We are a prosthetics service for people who have lost an arm at the shoulder, and we build and repair our own equipment. We need a powered left arm prosthesis that wearers work with their chest muscles, read by eight skin electrodes. They learn in supervised sessions and go on at home. We make each body socket over a cast of the wearer; the arm starts at its face.

It needs the seven powered movements below. The sideways lift of the whole arm may be set with the other hand. Loss of power must not drop what is held, and a helper must be able to free the joints and open the hand without it. A pull from outside should not break the arm. Use is indoors, with sweat and dust. The hand should look like a hand, and come off for repair with ordinary tools.

Our workshop turns, mills, prints, moulds silicone and assembles electronics. Regular suppliers cast, forge, injection-mould, cut sheet and gears, harden, grind and plate.

| Need | Target or limit |
|---|---|
| Volume | 5 a year |
| Cost per arm, without socket | at most €40,000 |
| Mass | at most 4.5 kg |
| Shoulder to elbow, elbow to wrist | 280 and 255 mm, as the other arm |
| Thickness in the sleeve, 80 to 160 mm below the shoulder | at most 85 mm |
| Payload in the hand | 1 kg, anywhere in reach |
| Force at a fingertip | 60 N |
| Hand closes | within 0.7 s |
| Shoulder, back and forward | -20 to 120°, 60°/s |
| Upper-arm turn | ±80°, 90°/s |
| Elbow | 0 to 135°, 120°/s |
| Forearm turn | ±90°, 120°/s |
| Wrist bend | ±50°, 90°/s |
| Thumb placement | 60°, 90°/s |
| Use between charges | 2 h |
| Socket face | six M5 on a 66 mm circle |
| Electrode plug | screened M12, 12 poles |
| Charger | 24 V medical unit, 5.5 x 2.1 plug |

**Design reasoning**

**What the joints must hold**

The worst case is the arm straight out with 1 kg in the hand. The load sits 280 + 255 + 85 = 620 mm from the shoulder, so it asks 9.8 N x 0.62 m = 6 Nm. The arm's own weight adds about 9 Nm by my estimate, which makes 15 Nm at the shoulder. Elbow and upper-arm turn see about 6 Nm, and each wrist axis a little over 1 Nm.

I leave the sideways lift unpowered. An eighth drive would add 0.29 kg in bought units alone, before housing and board, and the arm is already heading for 4 kg. A friction hinge does it instead. Packs of eight disc springs on an M8 bolt press a hard-anodised lug between bronze washers with 10.4 kN. At a rim radius of 9.8 mm and a friction of 0.12 to 0.15, two faces hold 24 to 31 Nm. The hinge lies 30 mm farther from the hand than the swing axis, so it is asked for about 16 Nm.

**One drive for three joints**

Shoulder, upper-arm turn and elbow could each have a drive of their own size. At five arms a year that means three sets of drawings, jigs and spares. One 62 mm drive in all three puts most of its parts in batches of fifteen, though the shoulder has its own motor, housing, shaft and end cap. This is the main choice that the cost aim decides.

For the elbow I consider a screw actuator on a crank. Over 135° it leans 67° off square at both ends and keeps 38% of its leverage, so a rotary drive wins. For the gear I consider planetary stages. 120:1 takes about three of them, and each degree of slack at the shoulder moves the hand 11 mm. A flat strain wave set does it in one stage.

The motor is frameless, 45 mm across. The elbow's 8 mm stack gives 0.2 Nm: x 120 x 0.75 = 18 Nm. The shoulder gets a 12 mm stack and 0.28 Nm, so 25 Nm. The upper-arm turn has the elbow's motor and is set to 8 Nm. The gear bears 27 Nm on average and 37 at peak.

An electric brake would draw current or need a release circuit. A roller no-back clutch holds the load with no supply, which also helps the 2 h. Its case is not fixed. It turns in a bronze seat against a sprung shoe: 2 x 0.15 x 32 N x 12 mm = 0.115 Nm. Back through the gear, with its drag, the joint gives way at about 27 Nm, above the 15 that arm and payload ask and below the gear's 37. Three turns back on a screw that a key reaches from outside leave only that drag. Steel pins in a groove end a forced movement 4° past the range, or 1° at the bent elbow.

Each output runs in a 35 x 46 x 5 crossed roller bearing behind an O-ring. The shoulder hangs on that bearing alone. The elbow sits in a fork with a second bearing in the outer cheek.

**Upper arm and wrist**

A 70 mm aluminium tube with a 2 mm wall joins shoulder and rotator. Bending hardly loads it: 15 Nm gives about 2 MPa. Its bored ends and twelve M4 screws matter more, because the tube must come off to reach the boards inside.

The wrist uses two 35 mm drives. 0.05 Nm x 59 x 0.7 gives 2 Nm. Each reducer sits in a tolerance ring that slips at 4 Nm, below the reducer's 5, so a helper's hand can turn the wrist with or without current.

**Two motors in the hand**

60 N at 78 mm from the knuckle is 4.7 Nm. A 12 mm gearmotor, the size that fits a digit, gives 0.05 Nm, so a motor in each finger would still lack a factor of 94. I put one flat motor and a 70:1 reducer in the palm, turning a crank of 7 mm radius. A yoke on the crank pulls index and middle finger, and a third link pulls the thumb. A spring-steel rod carries ring and little finger along. The links reach their dead centres at different times, so one direction brings the thumb in first for a fingertip grip, and the other the fingers first for a side grip.

The crank needs about 2.7 Nm and gets 0.05 x 70 x 0.8 = 2.8. That is thin, and the 0.8 is assumed, so the force has to be measured. The reserve is the drive's short peak of 4 Nm, after which its clutch holds. Strain gauges on the finger links stop the motor at 70 N on the fingers.

Four rigid fingers would be simpler, but would not wrap round a cup. Only the index, which does the fingertip work, is rigid. The others have a middle joint worked by a 2.5 mm bronze link.

The thumb's small motor only places it, through a worm and a sector of a 36-tooth wheel: 0.05 x 36 x 0.33 = 0.6 Nm, against an estimated 0.3 for the stiffness of the skin. With a lead angle of 4.8° the worm holds by itself, so the crank can press against it.

**Making it five times a year**

No tool for casting or injection moulding pays here. Rings and most housings are turned from 6061 bar and finished on the mill. Fork, drive links, knuckle blocks and the hand's chassis are milled from 7075, which asks for open pockets with rounded corners. Worm, sector and crank disc are 42CrMo4; the yoke, the worm's bushes and the gear on its shaft run against steel and are bronze. The bones of ring and little finger and the lift hinge's pusher sleeve are 17-4PH stainless, machined first and then hardened. Covers are printed in resin or ABS, with deep screw wells so that short screws reach the metal.

The silicone skin is six mouldings bonded together. A single one would look cleaner, but a torn finger would then cost the whole glove.

**Leads and supply**

A bus through the joint axes would have to pass the 8 mm motor shafts with a plug 14 mm wide. I take it outside instead, in free loops held at both ends. The elbow's loop is 92 mm long and needs 74; the upper-arm turn's is 112 and needs 95. They can snag, on a pan's handle for one, so a stretch fabric cover, open in the crook of the elbow and at the elbow cap's vent, has to go over both. It must pull back by hand from the release screws and the elbow's key hole. Its cut has to be worked out on the arm, so that it follows 135° of bend and 160° of turn without pulling on the loops.

The 14.8 V, 1.5 Ah pack lies in the underside of the forearm, on foam that leaves it room to swell by a tenth. The five arm drives share one board design.

**Assembly and service**

Each large drive is built up from its output, and its motor goes in after the tie bolts. The shoulder is hung in its hinge, the tube is closed by the rotator, and the fork is closed round the forearm's drive. The hand is built and wired on the bench. With the cuff rolled back it comes off by one 20-pole plug and four screws.

**Against the brief**

- Volume: met; nothing needs series tooling.
- Cost: not costed; parts and hours have to be added up against the €40,000 before release. The shared drive, shared boards and printed covers serve it; strain wave rings and small ball bushes made to order work against it.
- Mass: 3.7 to 4 kg by estimate, to be weighed.
- Lengths: met, 280 and 255 mm.
- Sleeve: met, 74.4 mm over the tube's screw heads.
- Payload: the driven joints hold it by calculation. The lift hinge is to be tested. With packs of six disc springs it might be down to 16.3 Nm after 0.2 mm of wear, hardly above what it is asked for; its packs of eight leave 16.3 x 8 / 6 = 22 Nm. It must still be tightened as it wears, and the arm is harder to lift: up to 62 N at the hand, where packs of six would ask 50.
- 60 N at a fingertip: to be tested. On one finger of the fully open hand it would bring the little finger's slot and the ring finger's eye to about yield in 7075. Both bones are therefore hardened 17-4PH stainless, which bears twice as much at nearly three times the weight, with grease in the slot, where the stainless rod would seize. Thumb carrier and middle link should last some 100,000 full grips. The hand board counts them from the first, since a count begun later would miss the grips already made, and both parts are replaced at 50,000.
- Closing: 170° of crank at 340°/s is 0.5 s at light load; to be tested.
- Ranges: met on all six axes. The bent elbow clears the rotator's bracket by 1 mm.
- Speeds: to be tested, also with the payload.
- 2 h: 22 Wh allows 11 W on average; to be tested. A drive board held at its full rated current in warm air comes close to its temperature limit, so its heating must be measured under the closed covers and its current limited to suit.
- Socket, electrode plug and charger: met.
- Power loss: clutches and worm hold. Release screws leave about 6 Nm of drag in the large joints, and a 2 mm key opens the hand. That drag doesn't carry a level arm, which asks 9 Nm even when empty, so the helper must support it first.
- Outside pull: missed. The arm joints slip, but the leads' loops can snag as long as they have no cover, and the fingers yield only under current; a hard fall is to be tested. The finger links and the thumb's link each need a catch that lets go above 70 N at the tip without current, and snaps in again; its room has to be worked out.
- Sweat and dust: to be tested. The drives' output bearings are greased, behind an O-ring or a greased gap, but the glove's finger seams flex at the knuckles. Key holes and the elbow cap's vent lead to drive boards, which need a protective lacquer that isn't specified yet.
- Hand removal: met.
- Look of the hand: five fingers in a silicone skin; wearers have yet to judge it.
- Control by chest muscles: the eight signals reach the controller board, but how they command seven movements is still to be worked out, and proved in supervised sessions before use at home.

The model that follows has neither the loop cover nor the link catches yet, and both hold up its release.

design.py (build123d, millimetres) builds the pieces and their assembly, and ends with product, the parts list, where each made piece names the folder of its shop programs. Part 1 of 5:

FILE: design.py
"""Powered left arm prosthesis: seven driven axes and a passive lift hinge at the socket."""

import functools
import math
from bisect import bisect
from collections import namedtuple
from itertools import accumulate

from build123d import *


# Every link has X toward the hand, Y outward (the back of the hand) and Z forward (the thumb's side).
# Every drive has z along its axis, from the output face into the housing.
# Turned pieces are steps (diameter, from z, to z); sculpted ones are rows (x, y0, y1, z0, z1, fullness).

# ---- Links and pose
UPPER_ARM, FOREARM = 280, 255
ROTATOR_TO_ELBOW, TURN_TO_BEND = 56, 45
SHOULDER_HEIGHT = 296.1
LIFT, SWING, ARM_TURN, ELBOW, FOREARM_TURN, WRIST_BEND, CRANK_AT = 20, 20, 17, 75, -9, 10, 120

# ---- Fits and threads
PLAY, SLIP, TIGHT, BOND, EDGE = 0.1, 0.03, 0.02, 0.06, 0.3
SEAT, DOWEL = 0.006, 0.01  # interference of a bearing's seats, k5 and M6, and of an m6 pin
NIP = 0.15  # a seat is this much shorter than the bearing ring that is clamped on it, which may be 0.075 narrow
LEAD_IN, DOWEL_D = 0.5, 3
PITCH = {2: 0.4, 2.5: 0.45, 3: 0.5, 4: 0.7, 5: 0.8, 8: 1.25, 16: 1.5}
CLEAR = {2: 2.4, 2.5: 2.9, 3: 3.4, 4: 4.5}
CAP_HEAD = {2: 3.8, 2.5: 4.5, 3: 5.5, 4: 7, 8: 13}
KEY = {2: 1.5, 2.5: 2, 3: 2.5, 4: 3, 8: 6}
SUNK_HEAD = 2.24  # ISO 10642 head, in diameters

# ---- Large drive: shoulder, rotator, elbow
DRIVE_D, MOTOR_CASE_D, DRIVE_RATIO = 62, 50, 120
TIE_CIRCLE, OUTPUT_CIRCLE, FLEX_CIRCLE, SPIGOT_D = 56, 27, 17, 10
ROLLER_BEARING, ROLLER_Z = (35, 40.3, 46, 5), 3  # bore, inner ring, outside, width
# Housing and hub close metal to metal; for each ring of the bearing a shim is picked that leaves it nipped by 0.01 at most.
ROLLER_END, SHIM_T, SPLIT_Z = ROLLER_Z + ROLLER_BEARING[3], 0.2, 9.5
GREASE_AT, GREASE_Z = 135, (ROLLER_Z + ROLLER_END) / 2
MOTOR_BEARING, MOTOR_BEARING_Z = (6, 8.2, 13, 5), (34.5, 47.5)  # 686
SPRING_Z = 52.5, 53.1  # a wave spring takes up the stack's tolerance; drawn flat at its fitted height
ELBOW_BEARING, NECK_Z = (25, 28.8, 37, 7), 60  # 6805
MAGNET_Z, FLEX_Z, FLEX_SEAT_Z, SPLINE_Z, CLUTCH_Z, ROTOR_Z = 10, 14, 16.5, 21.5, 27.5, 39.5
STEP_Z, MOUNT_Z, CROWN_Z, CAP_SCREW_Z, NECK_END = 33, 39.5, 52, 54, 67
CAP_SCREW_SINK = 0.25  # the heads lie under the face that the mount slides over
SENSOR_AT, SENSOR_Z, SENSOR_D, SENSOR_L = 315, 12.5, 4, 5
LEAD_AT, LEAD_Z, LEAD_D, LEAD_SLOT = 300, 49.2, 6, 3.6  # the leads drop into their hole through the slot, plugs and all
SEAL_D, SEAL_CORD, SEAL_Z, SEAL_SQUEEZE = 39, 1.5, 1.2, 0.2
RELEASE_KEY, RELEASE_D = 2, 4  # a hexagon key in the motor's shaft winds shoulder, elbow or grip without current
# The no-back clutch's case turns in a greased bronze seat against a sprung shoe: 2 x 0.15 x 32 N x 12 mm = 0.115 Nm. Driven back through the gear
# (x 120 / 0.65, and 6 Nm of drag) the joint gives way at 27 Nm, set on the bench: the payload asks 15, the gear bears 37.
# Three turns back on the release screw, which a key reaches from outside, leave only the drag.
CLUTCH_D, CLUTCH_END, CLUTCH_SEAT_D, CLUTCH_WALL_Z = 24, 33.5, 27, 27
BRAKE_AT, BRAKE_Z, BRAKE_D, BRAKE_SHOE_L, RELEASE_SCREW = 140, 29.8, 4, 3, 5
BRAKE_WIRE, BRAKE_COILS, BRAKE_FREE, BRAKE_FITTED = 0.8, 9, 13.3, 11
# A joint that gives way ends 4 degrees past its range, before its leads are taut: pins in the next link run in a groove of the bearing ring.
SWING_RANGE, ARM_TURN_RANGE, ELBOW_RANGE, OVERRUN = (-20, 120), (-80, 80), (0, 135), 4
ELBOW_OVERRUN = 1  # fully bent, before the rotator meets the forearm's shell
STOP_R, STOP_ARC, STOP_W, STOP_OUT, STOP_IN = 28, (146, 314), 3.3, 3, 5
SLOT_ROWS, SLOT_COUNT, SLOT_HEIGHT, SLOT_DEPTH, SLOT_CUTTER = (13, 17.5), 12, 2.5, 2, 12
WINDING_ROOM = (18, 43, 36)  # from and to diameter, floor
HUB = [(SPIGOT_D - SLIP, -2, 0), (SEAL_D, 0, ROLLER_Z - SHIM_T), (35 + SEAT, ROLLER_Z - SHIM_T, ROLLER_END), (SPIGOT_D - SLIP, ROLLER_END, 16)], []
CLAMP_DISC = [(39, ROLLER_END, MAGNET_Z), (37 - BOND, MAGNET_Z, FLEX_Z)], [(SPIGOT_D, ROLLER_END, FLEX_Z)]
BEARING_RING = ([(46, 0.4, 1), (DRIVE_D, 1, SPLIT_Z)],
                [(SEAL_D + 0.4, 0.4, SEAL_Z), (SEAL_D + 2 * (SEAL_CORD - SEAL_SQUEEZE), SEAL_Z, ROLLER_Z), (46 + SEAT, ROLLER_Z, SPLIT_Z)])
GEAR_RING = ([(46 - SLIP, ROLLER_END + SHIM_T, SPLIT_Z), (DRIVE_D - 1.2, SPLIT_Z, 10.5), (DRIVE_D, 10.5, 22.5)],
             [(43, ROLLER_END + SHIM_T, FLEX_Z), (46, FLEX_Z, 21), (50, 21, 22.5)])
MOTOR_HOUSING = ([(DRIVE_D, 25.5, STEP_Z), (MOTOR_CASE_D - PLAY, STEP_Z, 57)],
                 [(50, 25.5, CLUTCH_WALL_Z), (CLUTCH_SEAT_D, CLUTCH_WALL_Z, CLUTCH_END), (11, CLUTCH_END, 34.5), (13, 34.5, ROTOR_Z), (45, ROTOR_Z, 51), (46, 51, 57)])
CLUTCH_SEAT = [(CLUTCH_SEAT_D - BOND, 26.7, CLUTCH_END)], [(21, 26.7, CLUTCH_Z - PLAY), (CLUTCH_D + SLIP, CLUTCH_Z - PLAY, CLUTCH_END)]
BRAKE_SHOE = [(BRAKE_D, 0, BRAKE_SHOE_L)], []
END_CAP = [(17, 47.5, 51), (46 - SLIP, 51, 57), (28, 57, NECK_Z), (25 + SEAT, NECK_Z, NECK_END)], [(13, 47.5, SPRING_Z[1]), (10, SPRING_Z[1], NECK_END)]
MOTOR_SHAFT = [(5 - SLIP, 29, 34), (6 + SEAT, 34, ROTOR_Z), (8 - SLIP, ROTOR_Z, 47.5), (6 + SEAT, 47.5, 52.5)], []
SHAFT_FLAT = 2
# Shut and uncooled, an air gap bears about 16 kPa for long: 0.2 Nm on the 8 mm stack of rotator and elbow, 0.29 Nm on the shoulder's 12 mm.
# The shoulder has no bearing on its end cap's neck, and its longer motor takes that room.
ROTOR_D, AIR_GAP, STACK, SHOULDER_EXTRA, WINDING_H, ROTOR_RELIEF = 31, 0.5, 8, 4, 3, (22, 0.5)

# ---- Boards: length, width, corner, holes
BOARD_T, SPACER_H = 1.6, 1.6
DRIVE_BOARD = 44, 32, 1, [(0, -8.5), (0, 8.5)]
POWER_BOARD = 34, 38, 2, [(-13.5, -8.5), (13.5, 12)]
HAND_BOARD = 49, 22, 1, [(-12, -7.6), (4.7, 7.3)]
CONTROLLER = 48, 42, 8, [(-19, 0), (19, 0)]
STANDOFF_H, BUSH_D, LINER_D, KEY_WAY = 7, 16, 7, [(0, 0)]  # a bus plug is 14 wide, and passes the bush; the release key passes the drive board
# The mouth of each plug socket: x, y and the way it faces (None: straight up)
DRIVE_PLUGS = {"bus a": (-12.3, -15.5, 270), "bus b": (-12.3, 15.5, 90), "motor": (21.5, -8, 0), "hall": (21.5, 3.6, 0), "encoder": (21.5, 11.5, 0)}
POWER_PLUGS = {"battery": (-7, 0, None), "arm bus": (0, -18.5, 270), "hand bus": (0, 18.5, 90), "switch": (-12.1, 18.5, 90), "charger": (-12.1, -18.5, 270)}
HAND_PLUGS = {"bus": (-24, 0, 180), "motor": (24, -3, 0), "hall": (19, 7.3, None), "thumb": (-10.2, 7.3, None), "crank": (-1.8, 7.3, None), "fingertip": (11.1, 7.3, None),
              "links": (-7.9, -1.8, None)}
CONTROLLER_PLUGS = {"electrodes": (0, -20.5, 270), "bus a": (-9.3, 17, 90), "bus b": (9.3, 17, 90)}

# ---- Shoulder
MOUNT_MID = 35.5  # from the output face to the middle of the mount's foot
FOOT_X, FOOT_HALF, FOOT_WIDTH, FOOT_SCREWS, FOOT_DOWELS = (32, 39), 14, 25, (9.5, 7), (-8, 8)
HINGE_X, HINGE_Y, HINGE_R, HINGE_STAND, HINGE_BOLT = -30, -47, 11, 13, 8
LUG_HALF, WASHER_T, EAR_T, EAR_GAP, LEAF_T, LEAF_R = 10, 2.5, 6, 4, 8, 22
# Disc springs press the lug between its greased washers with 10.4 kN, by a flanged sleeve that slides in one ear; its flange is bent to 450 MPa, and hardened. The lug is relieved, and rubs only on its rim:
# 2 x 0.12 to 0.15 x 10.4 kN x 9.8 mm = 24 to 31 Nm, and 22 to 27 after 0.2 of wear, which the nut takes up again. Arm and payload ask 16 Nm; 62 N at the hand raises the arm.
PUSHER_D, PUSHER_L, PUSHER_FLANGE, LUG_RELIEF, HINGE_WASHER = 14, 11, 3, (17, 0.3), (16, 8.4, 0, 1.6)
DISC_SPRING, PACK_T, PACK_RISE = (8.2, 20), 8, 0.14  # a pack is eight nested springs, which rise 0.55 when free
PLATE_D, PLATE_T, PLATE_X, PLATE_CIRCLE = 80, 6, 8, 66
INLET_AT, INLET_R, INLET_Z, INLET_HALF, INLET_THREAD = -30, (32, 38), 5, 10.5, 16  # a lug at the rim takes an IEC 61076-2-101 M12 receptacle by its M16 x 1.5
SHOULDER_ROWS = [(-41.5, -58.5, 44.5, -37.5, 37.5, 3.6), (4, -58.5, 47.5, -38.5, 38.5, 3.6), (22, -56.5, 46.5, -39, 39, 3.2), (45, -46.5, 42.5, -39.6, 39.6, 2.4), (72, -38.6, 38.6, -38.6, 38.6, 2)]
SHOULDER_WALL = 2.4
ARMPIT = [(40, 30.5), (61, 21.7), (73, 13.7)]  # x, half width of the cover's opening

# ---- Upper arm
TUBE_D, TUBE_WALL, BAND_D, BAND_TOP = 70, 2, 74, 63
# The tube unscrews at both ends, for the boards inside. Its ends are bored to a close fit on their seats, and six M4 in bosses clamp each:
# 27 Nm ask 270 N of a screw, and its friction holds 500
TUBE_BORE, SEAT_BORE, SEAT_L, BOSS_BORE, BOSS_W = 66.5, 62, 22, 54, 9
TUBE_SCREW, TUBE_SCREW_IN, TUBE_SCREW_AT = 4, 13, range(0, 360, 60)
TUBE_SEAT = TUBE_BORE - 2 * SLIP
TUBE_FLANGE = [(TUBE_D, 0, 5), (TUBE_SEAT, 5, 5 + SEAT_L)], [(BOSS_BORE, 5, 5 + SEAT_L)]
BAND_FLOOR, BAND_WAY, BAND_WAY_TOP = 56, (30.5, 6, 3), 67  # the cable way: outer radius, half width, corner
BAND = [(BAND_D, CROWN_Z, BAND_TOP), (TUBE_SEAT, BAND_TOP, BAND_TOP + SEAT_L)], [(50.5, CROWN_Z, BAND_FLOOR), (BOSS_BORE, BAND_FLOOR, BAND_TOP + SEAT_L)]
CROWN, SCALLOP_D = ([(DRIVE_D, STEP_Z, CROWN_Z)], [(MOTOR_CASE_D, STEP_Z, CROWN_Z)]), 18
CABLE_TIE, LEAD_SLEEVE = (3.8, 0.8, 1.8, 3), (4.8, 3.9, -3, 3)  # on the leads beside the rotator; bore, strap, width, head
BUS_GRIP, CLIP_D, CLIP_W, CLIP_T, CLIP_REACH = 3.6, 5.4, 5, 1.4, 6.5  # P-clips squeeze the bus, which is 3.8 across
TUBE_FROM, TUBE_TO = FOOT_X[1] + 5, UPPER_ARM - ROTATOR_TO_ELBOW - BAND_TOP

# ---- Elbow
FORK_HALF, CHEEK_T, CHEEK_R, CHEEK_HALF, CHEEK_STEP = NECK_Z / 2, 8, 23, 18, 2
BRACKET_T, BRACKET_FLOOR, BRACKET_ARCH, CHEEK_SCREWS, CHEEK_DOWEL = 10, 4, 5, (-11, 0, 11), 5.5
DRUM_R, DRUM_HALF, WALL, ELBOW_MOST = 34.5, 29, 1.8, ELBOW_RANGE[1]
CAP_GROMMET_AT, CAP_GROMMET_D, CAP_VENT_AT, CAP_VENT_TILT, CAP_VENT = (2, 43, 32.6), 6, (32.5, 39, -17.5), 130, (19, 3.6)
# A peg under the cap's nose stands in the forearm shell, and keeps the cap from turning on its screw; a second props it on the board's other screw
CAP_PEG_D, CAP_PEG_AT, CAP_PEG_PLAY, CAP_REST_OVER = 5, (60, 32, 5), 0.4, 1.5
ELBOW_ROWS = [(-40, -50, 50, -52, 48, 3.2), (0, -44, 44, -47, 43, 3.2), (22, -35, 35, -41, 35, 3.2), (40, -30, 30, -38, 31, 3.2)]
CAP_ROWS = [(-32, 22, 52, -33, 33, 5), (10, 22, 52, -33, 33, 5), (24, 22, 52, -28, 28, 4.5), (38, 22, 50, -11, 19, 4.5), (64, 22, 47, -5, 15, 4.5)]

# ---- Forearm
FOREARM_ROWS = [ELBOW_ROWS[-1], (62, -35, 35, -40, 33, 2.7), (100, -35, 35, -38, 34, 2.3), (135, -33.5, 33.5, -34.5, 33, 2.1), (164, -30.5, 30.5, -30.5, 30.5, 2)]
PARTING = (30, -17), (170, -8)  # between white shell and black battery cover
SLEEVE = (164, 30.5), (209, 24.7)  # x, radius
FRAME_X, FRAME_HALF, FRAME_WALL, FRAME_Z, DECK_Z = (FOOT_X[1], 44, 160, 166), 22, 2.5, (-22, 14), (2, 5)
BATTERY, BATTERY_X, TRAY_WALL, TRAY_DEPTH = (71, 35, 28), 85.2, 1.2, 17
BATTERY_TOP = DECK_Z[0] - TRAY_WALL
SWELL, BAY_HALF, FOAM = 4.3, 18.5, (64, 24, 6)  # the pack lies on foam, with room to swell by a tenth
BAY_FLOOR = BATTERY_TOP - BATTERY[2] - SWELL
SHELL_TAB, SHELL_TAB_H = [(103, -11.7), (137, -9.5), (137, -3), (103, -3)], 0.6  # raised on the outer side, over the battery cover
WRIST_BOARDS_X, POWER_BOARD_X = (81, 131), 141
SHELL_SCREWS, COVER_SCREWS = [(110, -7)], [(92, -18.5), (135, -16)]
SWITCH_AT, JACK_AT, SWITCH_TILT, PANEL_T, JACK_D = (110, 0, 30), (130, 0, 31), 35, 1.5, 8
GROMMETS, GROMMET_D = [(96, 33.6, -12), (150, 32.2, -88)], 11  # x, radius, angle from the top; a bus plug passes the hole end first

# ---- Small drive: forearm turn and wrist bend
SMALL_D, SMALL_BORE, SMALL_CIRCLE, SMALL_SPIGOT, SMALL_RATIO = 35, 31, 14, 6, 59
SMALL_BEARING, SMALL_BEARING_Z, SMALL_SEAT = (20, 25.3, 31, 5), 2, SMALL_BORE + SLIP  # the outer ring slides in, and is bonded
SMALL_LIP = [(24.3, 0.5, 1.5), (28, 1.5, SMALL_BEARING_Z)]  # a greased gap seal round the hub
SMALL_SENSOR_Z, SMALL_SCREW_Z, SMALL_LEAD_Z, SMALL_SCREW_AT = 9.5, 36, 31, (60, 180, 300)
SMALL_LEAD_AT, SMALL_MOTOR_SCREWS = 235, [(0, -8), (0, 8)]
SMALL_CAP_Z, SMALL_END, STUB_Z = 33, 39, 40
# The reducer sits in a tolerance ring that slips at 4 Nm: the drive gives 2.5, the reducer bears 5. Then a lug ends the joint's way.
REDUCER_D, REDUCER_Z, SLIP_RING_D, SLIP_RING_Z = 28, (12, 21), 29, (12.5, 20.5)
SLEEVE_EDGE = 0.2
SLIP_SLEEVE = [(SMALL_BORE - SLIP, 7, SMALL_CAP_Z)], [(REDUCER_D + PLAY, 7, SLIP_RING_Z[0]), (SLIP_RING_D, SLIP_RING_Z[0], SMALL_CAP_Z)]
TURN_MOST, TURN_LUG_R, TURN_LUG_HALF, TURN_LUG_H, TURN_GROOVE_W = 90, 13.3, 15, 2, 2.9
BEND_MOST, BEND_LUG_D, BEND_LUG_H = 50, 30, 3
WRIST_HUB = [(SMALL_SPIGOT - SLIP, -1.5, 0), (24, 0, SMALL_BEARING_Z), (20 + SEAT, SMALL_BEARING_Z, 7 - NIP)], []
WRIST_CAP = [(SMALL_BORE - SLIP, SMALL_CAP_Z, SMALL_END), (8, SMALL_END, STUB_Z), (6 + SEAT, STUB_Z, 45)], []
TURN_HOUSING = ([(29, -TURN_LUG_H, 0.5), (SMALL_D, 0.5, STUB_Z), (50, STUB_Z, 44)],
                [(SMALL_LIP[0][0], -TURN_LUG_H, SMALL_LIP[0][2]), SMALL_LIP[1], (SMALL_SEAT, SMALL_BEARING_Z, 44)])
BEND_HOUSING = [(SMALL_D, 0.5, SMALL_END)], [*SMALL_LIP, (SMALL_SEAT, SMALL_BEARING_Z, SMALL_END)]
TURN_SCREWS, TURN_DOWELS = (18.5, 10), [(-19, -3.5), (19, -3.5)]
COLLAR_T, COLLAR_FLOOR, COLLAR_SCREWS, WRIST_HALF, WRIST_CHEEK_R = 12, 4, 5, STUB_Z / 2, 11.5
COLLAR = [(50, -COLLAR_T, 0)], [(22, -COLLAR_T, -COLLAR_FLOOR), (SMALL_SPIGOT, -COLLAR_FLOOR, 0)]

# ---- Palm mechanism, in the chassis' frame (x to the fingers, y to the thumb, z out of the palm)
# A 60 N grip takes 2.7 Nm at the crank, and puts up to 850 N in a finger's link, 650 N in the thumb's and 4.7 Nm on the thumb's sector and fork.
CHASSIS_Z, DISC_Z, YOKE_Z = (1, 4), (4.2, 7.2), (7.3, 11)
CHASSIS = [(20.3, -19), (31, -34), (80.5, -34), (80.5, 37), (72, 41.5), (30, 41.5), (20.3, 19)]
DISC_AT, CRANK_R, CRANK_PIN, GRIP_RATIO = (46, 2), 7, 6, 70
GRIP_D, GRIP_PILOT, GRIP_CIRCLE, DISC_CIRCLE = 36, 22, 30, 12
DISC_D, DISC_MAGNET_D, DISC_MAGNET_W, READER_D, READER_H, READER_R, READER_AT, READER_SINK = 20.5, 22.5, 2.5, 6, 3.5, 15, 128, 0.5
# The yoke runs greased between the faces of crank disc and cap, which keep it from tipping on its pin; screw heads and magnet ring lie lower.
YOKE_HUB_D, CRANK_CAP_RIM, DISC_FACE, CRANK_SHOULDER = 10, 0.7, YOKE_Z[0] - SLIP, YOKE_Z[1] + SLIP
GUIDE_ANGLE, GUIDE_REACH, GUIDE_PIN, SHOE_L, SHOE_HALF, RAIL_T = 38, 22, 4, 7, 3.5, 2
YOKE_PINS, LEVERS = [(28.5, 5.5), (21, -8)], (12, 13)  # index, middle
FINGER_LINK, THUMB_LINK, EYE_WALLS, EYE_T, EYE_BLEND = 26, 36, (1.5, 1.1), 2.5, 12  # near and far eye; each runs into the bar in a long blend
# The near balls stand on studs that are one piece with crank and yoke, bent to 230 and 185 MPa; their screws keep them on, and the crank's clamps the cap.
Ball = namedtuple("Ball", "pin neck d race")
STUD_BALL, PIN_BALL = Ball(5, 6.6, 8, 9.5), Ball(3, 4, 6, 7.5)
BALL_W, BALL_PIN, BALL_SHIFTS, CRANK_CAP_TOP = 4.6, PIN_BALL.pin, (-1.8, 2.1), 12.5  # a far ball tilts 24 degrees; the index link asks 22
GAUGE = (7, 12.5, -1.1, 1.1), 0.5  # a strain gauge on each finger link
FIN_SCREWS, BLOCK_SCREWS, BLOCK_SCREW_Z = [(24.4, y) for y in (-12, 1.5, 15)], (-13.5, -20), -0.85
# Each finger's block lies in a seat of a land on the chassis' back; the seat's walls take the links' pull and twist, and the screws only hold it down.
LAND_X, LAND_H, BLOCK_L, RELIEF_D, RELIEF_IN, BOSS_WELL_D = 62, 2, 23, 3.2, 1, 7.4
BACK_SCREWS, PALM_SCREWS, HAND_BOARD_AT = [(34, -26), (76, 21)], [(28, -4.5), (76, -1.5)], (50, -21.5)

# ---- Fingers
Finger = namedtuple("Finger", "x z flexed bone link middle end")
INDEX = Finger(88, 31, 36, 38, None, None, 86)
MIDDLE = Finger(90, 10.5, 44, 41, 34.9, 24, 22)
RING = Finger(MIDDLE.x, -8.5, 37, 41, 35.7, 22, 21)
LITTLE = Finger(87, -27.5, 25, 32, 27.5, 17, 15)
CURLING = (MIDDLE, RING, LITTLE)
FINGERS = (INDEX, *CURLING)
BONE_HALF, FORK_GAP, KNUCKLE_R, KNUCKLE_PIN, SMALL_PIN = 7, 5, 6, 3, 2
# The middle joints open to 28, 26 and 15 degrees, and shut to 101, 113 and 118.
ANCHOR_R, ANCHOR_AT, TAIL_R, TAIL_AT, END_BEND = 7.7, -60, 4, 170, 15
# 60 N at a fingertip push a curl link with 620 N: 100 MPa in its bar, 83 in its greased eyes, 90 in the block's ears; it buckles at 2800 N.
CURL_Z, CURL_T, CURL_PIN, CURL_EYE_R, ANCHOR_TIP = -3.55, 2.5, 3, 2.6, 2.5
ROD_BAR, ROD_TAPER, ROD_WALL, ROD_SLOT = 4, 4, 1.6, (12.1, 15.5)  # the follower rod is bent most beside the link's ball, so a long taper leads to its thin end
BRIDGES, TANG, TIP_D, TIP_TANG, TIP_HALF = (3.4, -3), (6, 12), 9, 17, 3.4

# ---- Thumb, about its placement axis (z along the thumb)
THUMB_AT, THUMB_RISE, THUMB_LEVER, THUMB_LEVER_AT, THUMB_LEVER_X = (54, -10, 38), 7, 9.3, 42, -10
CARRIER_X, HINGE_EYE_T, SECTOR_HALF, THUMB_FORK_HALF = (-16.5, 10), 4, 2.5, 6
# A pinch puts 390 N on the standing worm: 300 MPa at the root of a tooth, and 2700 on its flank, where hardened steel bears 4200.
WORM_MODULE, SECTOR_TEETH, WORM_D, WORM_HALF, BACKLASH = 0.7, 36, 8.4, 5.4, 0.06
HELICAL_MODULE, HELICAL_TEETH, HELICAL_W, HELIX = 0.4, 12, 4, 45
PINION_BORE, PINION_FLAT = 3, 1.2
HELICAL_LEAD = math.pi * HELICAL_MODULE * HELICAL_TEETH / math.sin(math.radians(HELIX))
WORM_Z = (WORM_MODULE * SECTOR_TEETH + WORM_D) / 2
LEAD_ANGLE = math.degrees(math.atan(WORM_MODULE / WORM_D))
THUMB_MOTOR_AT, GEARBOX_X, GEARBOX_Y, GEARBOX_Z, CORE_SCREWS = (-9.5, -6.8), (-15, 9), (-12.5, 6.5), (10, 22.5), [(-1.5, -9), (5, -9)]
THUMB_MOTOR_CASE = [(12, GEARBOX_Z[1], 59.5), (8, 59.5, 63.5)]  # gearhead with coreless motor, and encoder
GEARBOX_CORNER, SKIRT_Z, SKIRT_WALL, THUMB_FORK_R = 2.5, 15, 2, (3.5, 5)
WORM_BUSH_D, WORM_BUSH_L, THRUST_T = 4.5, 2, 0.6
THUMB_RANGE, THUMB_STOP_UP = (-5, 55), 6.5

# ---- Glove; here six mouldings, bonded into one with silicone adhesive
SKIN, FINGER_SKIN, COVER_WALL, COVER_X, CUFF_SEAM, CUFF_LAP, FINGER_SEAM = 1.5, 1.2, 1.5, (19, 80), 22, 8, 97
PALM_ROWS = [(CUFF_SEAM, -22.5, 23.5, -36, 37, 3), (34, -22.5, 25, -40.5, 43, 4), (48, -22, 25.5, -41, 47, 4.5), (64, -22, 24, -40, 48, 4.5),
             (80, -21.5, 17, -39, 46.5, 4.5), (89, -21.2, 12.5, -38.7, 44.5, 4.5), (FINGER_SEAM, -20.8, 8, -38.2, 42, 4.5)]
LINING_ROWS = [(CUFF_SEAM - CUFF_LAP, -21.2, 21.7, -31.2, 32.6, 2.8), (CUFF_SEAM, -21.2, 22.2, -34.7, 35.7, 3), (27, -22.3, 24, -38.2, 39.8, 3.5),  # the skin is thicker at the lap
               *PALM_ROWS[1:-2], *((x, y0, y1 - 1, *rest) for x, y0, y1, *rest in PALM_ROWS[-2:])]  # and over the knuckles
CUFF_ROWS = [(-83, -31.6, 31.6, -31.6, 31.6, 2), (-64, -29, 29, -29, 29, 2), (-45, -26.5, 26.5, -27.5, 27.5, 2), (-33, -26.5, 26.5, -27.5, 28, 2.1),
             (-14, -24, 24, -28.5, 30, 2.4), (4, -23, 23, -30, 31.5, 2.6), PALM_ROWS[0]]
THUMB_ROWS = [(-38, -27, 3, -12, -3, 2.3), (-26, -30, 15, -22, 6, 2.3), (-12, -30.5, 20, -26, 15, 2.4), (4, -29, 21, -26, 21, 2.5), (18, -24.5, 16, -22, 16.5, 2.5),
              (27, -22, 12, -19.5, 10, 2.4), (36, -21, 7, -18.5, 7, 2.2), (50, -20.5, 4, -19.5, 5, 2.2), (70, -15, 5, -16.5, 0.5, 2.2), (93, -8, 7.5, -11, 2, 2.2)]
CUFF_BEAD = 2.6
THUMB_PAD_AT, THUMB_PAD = (-0.3, -10.4, 85.5), [(3, -4, 0), (9, 0, 2)]
FOLDS = (32, 50, 3, 0.7)  # at the thumb's root: from, to, count, height
INDEX_ROWS = [(-8, -9.5, 9.3, -9.3, 9.3, 3.4), (14, -9, 9, -9.3, 9.3, 3.4), (34, -8.5, 8.5, -9.2, 9.2, 3.2), (48, -8, 8, -7.8, 8, 2.6), (66, -7, 7, -7.6, 5, 2.3), (INDEX.end, -6, 6, -9, 3, 2.1)]
TIP_Z, CREASE_FLOOR, CREASE = -3, 1, [(82, 1.3), (92.5, 1.6), (98.5, 6.5)]  # crease: x, half width


# ======== Geometry of the linkage

def polar(r, angle, centre=(0, 0)):
    return centre[0] + r * math.cos(math.radians(angle)), centre[1] + r * math.sin(math.radians(angle))


def heading(a, b):
    return math.degrees(math.atan2(b[1] - a[1], b[0] - a[0]))


def lever_angle(pivot, lever, far, link, side):
    """The angle of a lever whose end is joined by a link to a far point."""
    span = math.dist(pivot, far)
    return heading(pivot, far) + side * math.degrees(math.acos((lever ** 2 + span ** 2 - link ** 2) / (2 * lever * span)))


def circle(d, count, start=0, centre=(0, 0)):
    return [polar(d / 2, start + 360 * k / count, centre) for k in range(count)]


def corners(a, b, centre=(0, 0)):
    return [(centre[0] + u * a, centre[1] + v * b) for u in (-1, 1) for v in (-1, 1)]


def frame(origin, x, z):
    return Plane(origin, x_dir=x, z_dir=z).location


CRANK = polar(CRANK_R, CRANK_AT, DISC_AT)
YOKE_ANGLE = GUIDE_ANGLE - math.degrees(math.asin(CRANK_R * math.sin(math.radians(CRANK_AT - GUIDE_ANGLE)) / GUIDE_REACH))
YOKE_BALLS = [(*polar(v, YOKE_ANGLE + 90, polar(u, YOKE_ANGLE, CRANK)), YOKE_Z[1] + BALL_W / 2) for u, v in YOKE_PINS]
CRANK_BALL = (*CRANK, CRANK_CAP_TOP + BALL_W / 2)
LEVER_ENDS = [polar(r, lever_angle((f.x, 0), r, (x, -z), math.sqrt(FINGER_LINK ** 2 - (f.z + shift - y) ** 2), 1), (f.x, 0))
              for f, r, shift, (x, y, z) in zip(FINGERS, LEVERS, BALL_SHIFTS, YOKE_BALLS)]
THUMB_SWING = (lever_angle(THUMB_AT[1:], THUMB_LEVER, (-CRANK_BALL[2], CRANK[1]), math.sqrt(THUMB_LINK ** 2 - (THUMB_AT[0] + THUMB_LEVER_X - CRANK[0]) ** 2), -1)
               - 90 - THUMB_LEVER_AT) % 360
THUMB_PIN = polar(THUMB_LEVER, 90 + THUMB_LEVER_AT)


def lever_of(f):
    """Radius and angle, on the finger's own bone, of the pin or rod that pulls it."""
    end = LEVER_ENDS[f != INDEX]
    return math.dist((f.x, 0), end), heading((f.x, 0), end) + f.flexed


def curl_of(f):
    """How far the middle joint is bent."""
    return TAIL_AT - lever_angle((f.bone, 0), TAIL_R, polar(ANCHOR_R, ANCHOR_AT + f.flexed), f.link, -1) % 360


# ======== Features

Holes = namedtuple("Holes", "kind d depth places blind sink drilled", defaults=(False, 0, 0))  # kind: drill, ream or tap; a place has z out of the metal


def on(z, spots):
    return [Pos(x, y, z) for x, y in spots]


def under(z, spots):
    return [Pos(x, y, z) * Rot(X=180) for x, y in spots]


def facing(way, points):
    return [Plane(p, z_dir=way).location for p in points]


def radial(d, z, angles):
    return [Rot(Z=a) * Pos(d / 2, 0, z) * Rot(Y=90) for a in angles]


def sunk(d, depth, places, below=0):
    return Holes("drill", CLEAR[d], depth, places, sink=SUNK_HEAD * d + 2 * below)


def dowelled(fit, depth, places, blind=False):
    """fit: -DOWEL holds the pin, SLIP goes over it."""
    return Holes("ream", DOWEL_D + fit, depth, places, blind)


def shape(points, r=0):
    with BuildSketch() as sketch:
        Polygon(*points, align=None)
        if r:
            fillet(sketch.vertices(), r)
    return sketch.sketch


def oblong(x0, x1, y0, y1, r=0):
    return shape([(x0, y0), (x1, y0), (x1, y1), (x0, y1)], r)


def discs(d, spots=((0, 0),), bore=0):
    with BuildSketch() as sketch:
        with Locations(*spots):
            Circle(d / 2)
            if bore:
                Circle(bore / 2, mode=Mode.SUBTRACT)
    return sketch.sketch


def lobe(a, ra, b, rb):
    """Two circles and the tangents between them."""
    way, spread = heading(a, b), math.degrees(math.acos((ra - rb) / math.dist(a, b)))
    with BuildSketch() as sketch:
        with BuildLine():
            back = ThreePointArc(polar(ra, way + spread, a), polar(ra, way + 180, a), polar(ra, way - spread, a))
            front = ThreePointArc(polar(rb, way - spread, b), polar(rb, way, b), polar(rb, way + spread, b))
            Line(back @ 1, front @ 0)
            Line(front @ 1, back @ 0)
        make_face()
    return sketch.sketch


def arc_slot(r, start, end, width):
    with BuildSketch() as sketch:
        with BuildLine(mode=Mode.PRIVATE):
            middle = CenterArc((0, 0), r, start, end - start)
        SlotArc(middle, width)
    return sketch.sketch


def pad(sketch, z0, z1, plane=Plane.XY, mode=Mode.ADD):
    extrude(plane.offset(z0) * sketch, amount=z1 - z0, dir=plane.z_dir, mode=mode)


def pocket(sketch, z0, z1, plane=Plane.XY):
    pad(sketch, z0, z1, plane, Mode.SUBTRACT)


def spun(points, mode=Mode.ADD):
    return revolve(Plane.XZ * shape(points), Axis.Z, mode=mode)


def contour(steps, side, edge=EDGE):
    """(r, z) along turned steps, every outside corner chamfered; side is 1 on a shaft, -1 in a bore."""
    points = []
    for k, (d, z0, z1) in enumerate(steps):
        drops = [side * (d - steps[j][0]) / 2 if 0 <= j < len(steps) else 1 for j in (k - 1, k + 1)]
        first, last = (edge if drop > edge else 0 for drop in drops)
        points += [(d / 2 - side * first, z0), (d / 2, z0 + first), (d / 2, z1 - last), (d / 2 - side * last, z1)]
    return list(dict.fromkeys(points))


def turned(outside, inside=(), edge=EDGE):
    spun([(0, outside[0][1]), *contour(outside, 1, edge), (0, outside[-1][2])])
    if inside:
        bore = contour(inside, -1, edge)
        if edge and inside[0][1] > outside[0][1]:  # a blind bore has a plain floor
            bore[:2] = [(inside[0][0] / 2, inside[0][1])]
        spun([(0, inside[0][1]), *bore, (0, inside[-1][2])], Mode.SUBTRACT)


def lead_in(d, mouth):
    """The chamfer at the mouth of a milled bore."""
    add(mouth * spun([(0, 0), (d / 2 + LEAD_IN, 0), (d / 2 - LEAD_IN, -2 * LEAD_IN), (0, -2 * LEAD_IN)], Mode.PRIVATE), mode=Mode.SUBTRACT)


def slot_floor(z):
    """Where a lead's slot runs into its hole at height z."""
    return z + 0.35 * LEAD_D


def lead_slot(angle, z0, z1, inner=10):
    pocket(Rot(Z=angle) * oblong(inner, DRIVE_D / 2, -LEAD_SLOT / 2, LEAD_SLOT / 2), z0, z1)


def drilled_depth(h):
    """To the end of the drill's full diameter; under a blind thread it leaves room for the tap's lead."""
    return h.drilled or h.depth + (2.5 * PITCH[h.d] if h.kind == "tap" and h.blind else 0)


def drill(holes):
    for h in holes:
        r, core = h.d / 2, (h.d - PITCH[h.d] if h.kind == "tap" else h.d) / 2
        mouth = [(0, PLAY), (h.sink / 2 + PLAY, PLAY), (r, r - h.sink / 2)] if h.sink else [(0, 0), (r, 0)]
        end = [(core, -h.depth), (core, -drilled_depth(h)), (0, -drilled_depth(h) - 0.6 * core)] if h.blind else [(0, -h.depth)]
        bit = spun(list(dict.fromkeys([*mouth, (r, -h.depth), *end])), Mode.PRIVATE)
        with Locations(*h.places):
            add(bit, mode=Mode.SUBTRACT)


def flatted(d, flat):
    with BuildSketch() as sketch:
        Circle(d / 2)
        with Locations((flat + d / 2, 0)):
            Rectangle(d, d, mode=Mode.SUBTRACT)
    return sketch.sketch


def hexagon(flats):
    with BuildSketch() as sketch:
        RegularPolygon(flats / 2, 6, major_radius=False)
    return sketch.sketch


def rods(places, d, z0, z1):
    with BuildPart() as part:
        with Locations(*[p * Pos(0, 0, (z0 + z1) / 2) for p in places]):
            Cylinder(d / 2, z1 - z0)
    return part.part


def screw_wells(seats, d, within, floor=1.5):
    """Bosses from a cover down to its seats on the metal, each with a well for the screw's head."""
    add(rods(seats, CAP_HEAD[d] + 3, 0, 40) & within)
    add(rods(seats, CAP_HEAD[d] + 0.6, floor, 45), mode=Mode.SUBTRACT)
    add(rods(seats, CLEAR[d], -1, floor), mode=Mode.SUBTRACT)


def teeth(module, count, helix, width):
    """A right-handed involute wheel about z, its middle at z = 0, where a tooth points along x."""
    r = module * count / 2 / math.cos(math.radians(helix))
    pressure = math.atan(math.tan(math.radians(20)) / math.cos(math.radians(helix)))
    base, root, tip = r * math.cos(pressure), r - 1.25 * module, r + module
    involute = lambda a: math.tan(a) - a
    half = lambda q: math.degrees((math.pi / count - BACKLASH / r) / 2 + involute(pressure) - involute(math.acos(min(base / q, 1))))
    radii, twist = [root + (tip - root) * k / 4 for k in range(5)], math.degrees(width * math.tan(math.radians(helix)) / r)
    with BuildSketch(Plane.XY.offset(-width / 2)) as sketch:
        with BuildLine():
            for k in range(count):
                at = 360 * k / count - twist / 2
                Spline([polar(q, at - half(q)) for q in radii])
                ThreePointArc(polar(tip, at - half(tip)), polar(tip, at), polar(tip, at + half(tip)))
                Spline([polar(q, at + half(q)) for q in radii[::-1]])
                ThreePointArc(polar(root, at + half(root)), polar(root, at + 180 / count), polar(root, at + 360 / count - half(root)))
        make_face()
    return Solid.extrude_linear_with_rotation(sketch.sketch.face(), (0, 0, -width / 2), (0, 0, width), twist)


# ======== Sculpted bodies

def section(y0, y1, z0, z1, n):
    """An outline across X; n = 2 is an ellipse, 5 nearly square."""
    power = lambda v: math.copysign(abs(round(v, 9)) ** (2 / n), v)
    fine = [Vector(0, (y0 + y1 - (y1 - y0) * power(math.cos(t))) / 2, (z0 + z1 - (z1 - z0) * power(math.sin(t))) / 2) for t in (k * math.pi / 120 for k in range(241))]
    run = [0, *accumulate((b - a).length for a, b in zip(fine, fine[1:]))]
    spots = [(bisect(run, s := run[-1] * k / 24) - 1, s) for k in range(24)]
    points = [fine[i] + (fine[i + 1] - fine[i]) * ((s - run[i]) / (run[i + 1] - run[i])) for i, s in spots]
    return Wire([Edge.make_spline(points, periodic=True, parameters=list(range(25)))])


def closing(row, depth, least):
    """Rows that round an end off over depth; across y it shrinks to the share least."""
    x, y0, y1, z0, z1, n = row
    y, z, rows = (y0 + y1) / 2, (z0 + z1) / 2, []
    for f in (0.15, 0.3, 0.45, 0.6, 0.72, 0.84, 0.93, 0.98, 1):
        g = least + (1 - least) * f
        rows.append((x + depth * (1 - math.sqrt(1 - f * f)), y + (y0 - y) * g, y + (y1 - y) * g, z + (z0 - z) * f, z + (z1 - z) * f, n))
    return rows


def even(rows, count):
    """Rows at even steps, on curves that pass through the given ones and never overshoot them."""
    steps = [math.hypot(b[0] - a[0], max(abs(v - u) for u, v in zip(a[1:5], b[1:5]))) for a, b in zip(rows, rows[1:])]
    rates = [[(v - u) / h for u, v in zip(a, b)] for a, b, h in zip(rows, rows[1:], steps)]
    slopes = [rates[0], *([2 * p * q / (p + q) if p * q > 0 else 0 for p, q in zip(a, b)] for a, b in zip(rates, rates[1:])), rates[-1]]
    out = []
    for i in range(count):
        s, k = i * sum(steps) / (count - 1), 0
        while k < len(steps) - 1 and s > steps[k]:
            s, k = s - steps[k], k + 1
        t, h = s / steps[k], steps[k]
        out.append([(1 + 2 * t) * (1 - t) ** 2 * a + t * (1 - t) ** 2 * h * p + t * t * (3 - 2 * t) * b + t * t * (t - 1) * h * q
                    for a, b, p, q in zip(rows[k], rows[k + 1], slopes[k], slopes[k + 1])])
    return out


def along(x, bends):
    """The place of station x on a line that bends about Z; a bend is (corner, angle, radius)."""
    place = Location()
    for corner, angle, radius in bends:
        lead, side = radius * math.tan(math.radians(abs(angle) / 2)), math.copysign(radius, angle)
        if x <= corner - lead:
            break
        if x < corner + lead:
            return place * Pos(corner - lead, side) * Rot(Z=angle * (x - corner + lead) / (2 * lead)) * Pos(0, -side)
        place = place * Pos(corner, 0) * Rot(Z=angle) * Pos(-corner, 0)
    return place * Pos(x, 0)


def body(rows, wall=0, start=None, end=None, bends=(), folds=None, count=24):
    """A smooth solid through rows; with wall, the room inside it. start, end: (depth, least) rounds that end; a room runs out past an open one."""
    if wall:
        near = [(rows[max(k - 1, 0)], rows[min(k + 1, len(rows) - 1)]) for k in range(len(rows))]
        rows = [(r[0], *(r[i] + wall * math.hypot(1, (b[i] - a[i]) / (b[0] - a[0])) * (1 if i % 2 else -1) for i in range(1, 5)), r[5]) for r, (a, b) in zip(rows, near)]
    for way, how in ((1, start), (-1, end)):
        first, *rest = rows[::way]
        first = (first[0] + way * (wall if how else -wall / 3), *first[1:])
        rows = ((closing(first, way * (how[0] - wall), how[1]) if how else [first]) + rest)[::way]
    rows, wires = even(rows, count), []
    for x, y0, y1, z0, z1, n in rows:
        rise = folds[3] * math.sin(math.pi * folds[2] * (x - folds[0]) / (folds[1] - folds[0])) ** 2 if folds and folds[0] < x < folds[1] else 0
        wires.append(along(x, bends) * section(y0 - rise, y1 + rise, z0 - rise, z1 + rise, n))
    if folds:  # close stations only where the folds are
        a, b = (3 * (sum(row[0] < x for row in rows) // 3) + margin for x, margin in zip(folds, (-3, 3)))
        runs = wires[:a + 1:3], wires[a:b + 1], wires[b::3]
    elif sum(abs(angle) for _, angle, _ in bends) > 90:  # one loft can't turn past a right angle
        knee = sum(row[0] < bends[0][0] for row in rows)
        runs = wires[:knee + 1], wires[knee:]
    else:
        return Solid.make_loft(wires)
    return Solid(Shell([Face(wires[0]), *(Shell.make_loft(run).face() for run in runs), Face(wires[-1])]))


# ======== Glove

CARRIER_IN_HAND = Pos(THUMB_AT) * Rot(X=THUMB_SWING)
THUMB_IN_HAND = CARRIER_IN_HAND * Pos(0, 0, THUMB_RISE)
THUMB_PAD_SEAT = Pos(THUMB_PAD_AT) * Rot(X=90 - THUMB_SWING)
EVERYWHERE = oblong(-300, 300, -300, 300)


@functools.cache
def thumb_form(wall=0):
    return frame((0, 0, 0), (0, 0, 1), (0, 1, 0)) * body(THUMB_ROWS, wall, end=(7, 0), folds=None if wall else FOLDS, count=40 if wall else 118)


@functools.cache
def cuff_form(wall=0):
    x, _, r, *_ = CUFF_ROWS[0]
    with BuildPart() as form:
        add(body(CUFF_ROWS, wall, bends=[(0, WRIST_BEND, 150)], count=30))
        if not wall:  # rolled rim
            revolve(discs(CUFF_BEAD, [(x + CUFF_BEAD / 2 + EDGE, r - EDGE)]), Axis.X)
    return form.part


def tip_rows(f, at):
    """The two outer phalanges, for a middle joint at x = at."""
    return [(at + 10, -8, 8.5, -9, 9, 3.2), (at + f.middle, -7.5, 8, -8.5, 8.5, 2.8), (at + f.middle + f.end, -6.5, 6.5, -7.5, 7.5, 2.4)]


@functools.cache
def finger_form(f, wall=0):
    if f == INDEX:
        return body(INDEX_ROWS, wall, count=28)
    rows = [*INDEX_ROWS[:2], (f.bone - 10, -8, 8.8, -9.2, 9.2, 3.4), (f.bone, -6, 12, -9.3, 9.3, 3.4), *tip_rows(f, f.bone)]
    return body(rows, wall, end=(7, 0), bends=[(f.bone, -curl_of(f), 9.5), (f.bone + f.middle, -END_BEND, 18)], count=48)


def finger_mouth(f):
    """The plane in which a finger's skin meets the palm's."""
    return Plane(Rot(Z=f.flexed) * Plane.YZ.offset(FINGER_SEAM - f.x).location)


@functools.cache
def hand_form():
    """With a lip that the cuff is bonded over, and a closed crease over each knuckle."""
    with BuildPart() as lip:
        add(Rot(Z=-WRIST_BEND) * cuff_form(SKIN))
        pocket(EVERYWHERE, -100, CUFF_SEAM - CUFF_LAP, Plane.YZ)
    with BuildPart() as creases:
        for f in FINGERS:
            pad(shape([(x, f.z + side * half) for side in (-1, 1) for x, half in CREASE[::-side]], 1.1), -20, 0, Plane.XZ)
        pad(discs(RELEASE_D, [DISC_AT]), -30, 0, Plane.XZ)  # marks where the release key is pushed through; the prick closes by itself
        add(body(LINING_ROWS, SKIN - CREASE_FLOOR), mode=Mode.SUBTRACT)
    with BuildPart() as form:
        add(body(PALM_ROWS))
        add(THUMB_IN_HAND * thumb_form())
        add(lip.part)
        add(creases.part, mode=Mode.SUBTRACT)
        add(THUMB_IN_HAND * THUMB_PAD_SEAT * plain(THUMB_PAD), mode=Mode.SUBTRACT)
    return form.part


@functools.cache
def hand_room():
    """It ends in a wall with a mouth for each finger, whose skin is bonded on all round."""
    wall = FINGER_SEAM - FINGER_SKIN
    with BuildPart() as mouths:
        add([Pos(f.x, 0, f.z) * Rot(Z=-f.flexed) * finger_form(f, FINGER_SKIN) for f in FINGERS])
        pad(EVERYWHERE, wall, FINGER_SEAM, Plane.YZ, Mode.INTERSECT)
    with BuildPart() as room:
        add(body(LINING_ROWS, SKIN))
        add(THUMB_IN_HAND * thumb_form(SKIN))
        pocket(EVERYWHERE, wall, 200, Plane.YZ)
        add(mouths.part)
    return room.part


def make_hand_skin():
    with BuildPart() as skin:
        add(hand_form())
        add(hand_room(), mode=Mode.SUBTRACT)
    return skin.part


def make_cuff():
    with BuildPart() as skin:
        add(cuff_form())
        add(cuff_form(SKIN), mode=Mode.SUBTRACT)
    return skin.part


def make_finger_skin(f):
    with BuildPart() as skin:
        add(finger_form(f))
        add(finger_form(f, FINGER_SKIN), mode=Mode.SUBTRACT)
        pocket(oblong(-22, 22, -12, 12), -25, 0, finger_mouth(f))
    return skin.part


# ======== Covers

FOOT_MID = sum(FOOT_X) / 2
FOOT_Y = MOUNT_MID - FORK_HALF
CAP_SEAT = NECK_END + SPACER_H + BOARD_T + STANDOFF_H - FORK_HALF


def foot_seat(y, side):
    return facing((0, 0, side), [(FOOT_MID, y, side * FOOT_HALF)])


def rim_seat(side):
    return facing((0, 0, side), [(0, 0, side * DRIVE_D / 2)])


def frame_seats(spots):
    return [p for side in (-1, 1) for p in facing((0, side, 0), [(x, side * FRAME_HALF, z) for x, z in spots])]


SLEEVE_SEATS = frame_seats([(FRAME_X[3] + 2, 0)])
CAP_SEATS = facing((0, 1, 0), [(0, CAP_SEAT, DRIVE_BOARD[3][1][1])])
CAP_PEG, CAP_REST = facing((0, 1, 0), [CAP_PEG_AT, (0, CAP_SEAT - STANDOFF_H + CAP_REST_OVER, DRIVE_BOARD[3][0][1])])
ACROSS = frame((0, 0, 0), (1, 0, 0), (0, 1, 0))

BRAKE = radial(CLUTCH_D, BRAKE_Z, [BRAKE_AT])[0]
SWITCH_PLACE, JACK_PLACE = (Rot(X=SWITCH_TILT) * Pos(spot) for spot in (SWITCH_AT, JACK_AT))
GROMMET_PLACES = [Rot(X=angle) * Pos(x, 0, r) for x, r, angle in GROMMETS]


def make_shoulder_cover(side):
    """Front (1) or rear (-1) half of the cap over the shoulder drive"""
    form, inner_y = functools.partial(body, SHOULDER_ROWS, start=(36, 0.45)), MOUNT_MID - 1.5
    with BuildPart() as room:
        add(form(SHOULDER_WALL))
        pocket(oblong(-60, FOOT_X[1] - 0.5, -60, 60), inner_y - WALL, 80, Plane.XZ)
    with BuildPart() as cover:
        add(form())
        add(room.part, mode=Mode.SUBTRACT)
        pocket(EVERYWHERE, inner_y, 80, Plane.XZ)
        pocket(discs(DRIVE_D + 1), 25, 40, Plane.XZ)
        pocket(shape([(x, way * z) for way in (-1, 1) for x, z in ARMPIT[::way]]), 28, 40, Plane.XZ)  # squares the rim beside the tube
        pocket(lobe((20, -15), 3, (30, -22), 3), 25, 40, Plane.XZ)  # electrode lead
        pocket(discs(RELEASE_D), -60, 0, Plane.XZ)  # for the release key
        pocket(discs(RELEASE_D), 0, 50, Plane(Pos(0, -MOUNT_MID) * ACROSS * BRAKE))  # over the release screw
        pocket(EVERYWHERE, side * PLAY, -side * 60)
        screw_wells(foot_seat(0, side) + rim_seat(side), 2, form(SHOULDER_WALL / 2))
    return cover.part


def make_elbow_shell(side):
    """Upper (1) or lower (-1) half of the drum between the cheeks."""
    def form(wall):
        with BuildPart() as drum:
            pad(lobe((0, 0), DRUM_R - wall, (42, -3), 36.5 - wall), wall - DRUM_HALF, DRUM_HALF - wall, Plane.XZ)
            add(body(ELBOW_ROWS, wall, count=12), mode=Mode.INTERSECT)
            pocket(EVERYWHERE, ROTATOR_TO_ELBOW - BRACKET_T - 1 - wall, 90, Plane(Rot(Y=ELBOW_MOST - 90)))
        return drum.part

    with BuildPart() as shell:
        add(form(0))
        add(form(WALL), mode=Mode.SUBTRACT)
        pocket(discs(DRIVE_D + 1), 0, 40, Plane.XZ)
        pocket(discs(MOTOR_CASE_D + 1), -40, 0, Plane.XZ)
        if side < 0:  # a notch, open to the seam, for the leads to the elbow board
            pocket(oblong(20, 38, -6.5, 2, 1), -40, 0, Plane.XZ)
        pocket(discs(RELEASE_D), 0, 50, Plane(Pos(0, -FORK_HALF) * ACROSS * BRAKE))  # over the release screw
        pocket(EVERYWHERE, side * PLAY, -side * 60)
        screw_wells(foot_seat(FOOT_Y, side), 2, form(WALL / 2))
    return shell.part


def make_elbow_cap():
    """Covers the elbow's board outside the cheek; its nose reaches in to the forearm and hides the leads."""
    form = functools.partial(body, CAP_ROWS, start=(24, 0.75), end=(5, 0.7), count=36)
    with BuildPart() as cheek_room:
        pad(EVERYWHERE, -(FORK_HALF + CHEEK_T + 0.6), 0, Plane.XZ)
        pocket(shape([(23, -12), (23, -40), (70, -40), (70, 35)]), -60, 0, Plane.XZ)
        pad(shape([(0, 0), (70, 0), (70, 35.4), (57, 35.4), (39, 30.2), (39, DRUM_HALF + 0.3), (0, DRUM_HALF + 0.3)]), -50, 50)
    with BuildPart() as cap:
        add(form())
        add(form(WALL), mode=Mode.SUBTRACT)
        add(cheek_room.part, mode=Mode.SUBTRACT)
        pocket(Pos(CAP_GROMMET_AT[:2]) * (discs(CAP_GROMMET_D) + oblong(-0.8, 0.8, -CAP_GROMMET_D, 0)), 20, 40)  # the bus from the upper arm is laid in wire by wire
        pocket(discs(RELEASE_D), -60, 0, Plane.XZ)  # for the release key
        with BuildSketch(Pos(CAP_VENT_AT) * Rot(Y=CAP_VENT_TILT)):
            SlotOverall(*CAP_VENT)
        extrude(amount=5, both=True, mode=Mode.SUBTRACT)
        screw_wells(CAP_SEATS, 2.5, form(WALL / 2))
        add(rods([CAP_PEG, CAP_REST], CAP_PEG_D, 0, 40) & form(WALL / 2))
    return cap.part


@functools.cache
def forearm_form(wall=0):
    """The hollow on top lets the rotator in when the elbow is fully bent."""
    with BuildPart() as form:
        add(body(FOREARM_ROWS, wall, count=20))
        start, bent = ROTATOR_TO_ELBOW - BRACKET_T - 1 - wall, Plane(Rot(Y=ELBOW_MOST - 90))
        pocket(discs(DRIVE_D + 3 + 2 * wall), start, 150, bent)
        pocket(oblong(-40, CHEEK_HALF + 2 + wall, -50, 50), start, 150, bent)
    return form.part


BELOW_PARTING = shape([*PARTING, (PARTING[1][0], -60), (PARTING[0][0], -60)])


def make_forearm_shell():
    with BuildPart() as tab:
        add(forearm_form(-SHELL_TAB_H))
        pad(shape(SHELL_TAB, 1), -50, -FRAME_HALF, Plane.XZ, Mode.INTERSECT)
    with BuildPart() as shell:
        add(forearm_form())
        add(tab.part)
        add(forearm_form(WALL), mode=Mode.SUBTRACT)
        pocket(BELOW_PARTING, -50, 50, Plane.XZ)
        screw_wells(frame_seats(SHELL_SCREWS), 2, forearm_form(WALL / 2))
        with BuildPart(mode=Mode.PRIVATE) as seat:
            pad(oblong(-10, 10, -7.5, 7.5, 2), -PANEL_T, 10, Plane(SWITCH_PLACE))
            pad(discs(JACK_D + 7), -PANEL_T, 10, Plane(JACK_PLACE))
        add(seat.part & forearm_form(WALL / 2))
        pocket(oblong(-8, 8, -5.5, 5.5, 0.5), 0, 10, Plane(SWITCH_PLACE))
        pocket(oblong(-6.8, 6.8, -4.4, 4.4), -5, 0, Plane(SWITCH_PLACE))  # panel cut-out of a 15 x 10 rocker
        pocket(discs(JACK_D + 3), 0, 10, Plane(JACK_PLACE))
        pocket(discs(JACK_D + 2 * PLAY), -5, 0, Plane(JACK_PLACE))  # for a 5.5 x 2.1 panel jack
        add(rods(GROMMET_PLACES, GROMMET_D, -6, 4), mode=Mode.SUBTRACT)
        pocket(discs(CAP_PEG_D + CAP_PEG_PLAY), -1, 5, Plane(CAP_PEG))
    return shell.part


def make_battery_tray():
    """Keeps the pack off the frame and its screws"""
    x, y = BATTERY[0] / 2 + 0.3, BATTERY[1] / 2 + 0.3
    with BuildPart() as tray:
        pad(oblong(-x - TRAY_WALL, x, -y - TRAY_WALL, y + TRAY_WALL), -TRAY_DEPTH, TRAY_WALL)
        pocket(oblong(-x, 2 * x, -y, y, 1), -TRAY_DEPTH, 0)
    return tray.part


def make_battery_pad():
    """Drawn at its free thickness"""
    length, width, thickness = FOAM
    with BuildPart() as foam:
        pad(oblong(-length / 2, length / 2, -width / 2, width / 2, 3), 0, thickness)
    return foam.part


def make_battery_cover():
    """Its cradle stands on the frame's walls, so that whoever leans on the forearm doesn't lean on the pack."""
    start, end = (BATTERY_X + side * (BATTERY[0] / 2 + 0.3) for side in (-1, 1))
    with BuildPart() as cradle:
        pad(oblong(start - 3, end + 2, -50, 50), -50, FRAME_Z[0])
        pocket(oblong(start, end, -BAY_HALF, BAY_HALF, 1), BAY_FLOOR, 0)
    with BuildPart() as cover:
        add(forearm_form())
        add(forearm_form(WALL), mode=Mode.SUBTRACT)
        pad(Pos(0, -0.2) * BELOW_PARTING, -50, 50, Plane.XZ, Mode.INTERSECT)
        add(cradle.part & forearm_form(WALL / 2))
        screw_wells(frame_seats(COVER_SCREWS), 2, forearm_form(WALL / 2))
    return cover.part


def make_wrist_sleeve():
    (x0, r0), (x1, r1) = SLEEVE

    def cone(wall):
        return revolve(shape([(x0 + PLAY, 0), (x1, 0), (x1, r1 - wall), (x0 + PLAY, r0 - wall)]), Axis.X, mode=Mode.PRIVATE)

    with BuildPart() as sleeve:
        add(cone(0))
        add(cone(WALL), mode=Mode.SUBTRACT)
        screw_wells(SLEEVE_SEATS, 2, cone(WALL / 2))
    return sleeve.part


CHASSIS_IN_HAND = Plane.XZ.location
BACK_SEATS = [CHASSIS_IN_HAND * p for p in under(CHASSIS_Z[0], BACK_SCREWS)]
PALM_SEATS = [CHASSIS_IN_HAND * p for p in on(CHASSIS_Z[1], PALM_SCREWS)]
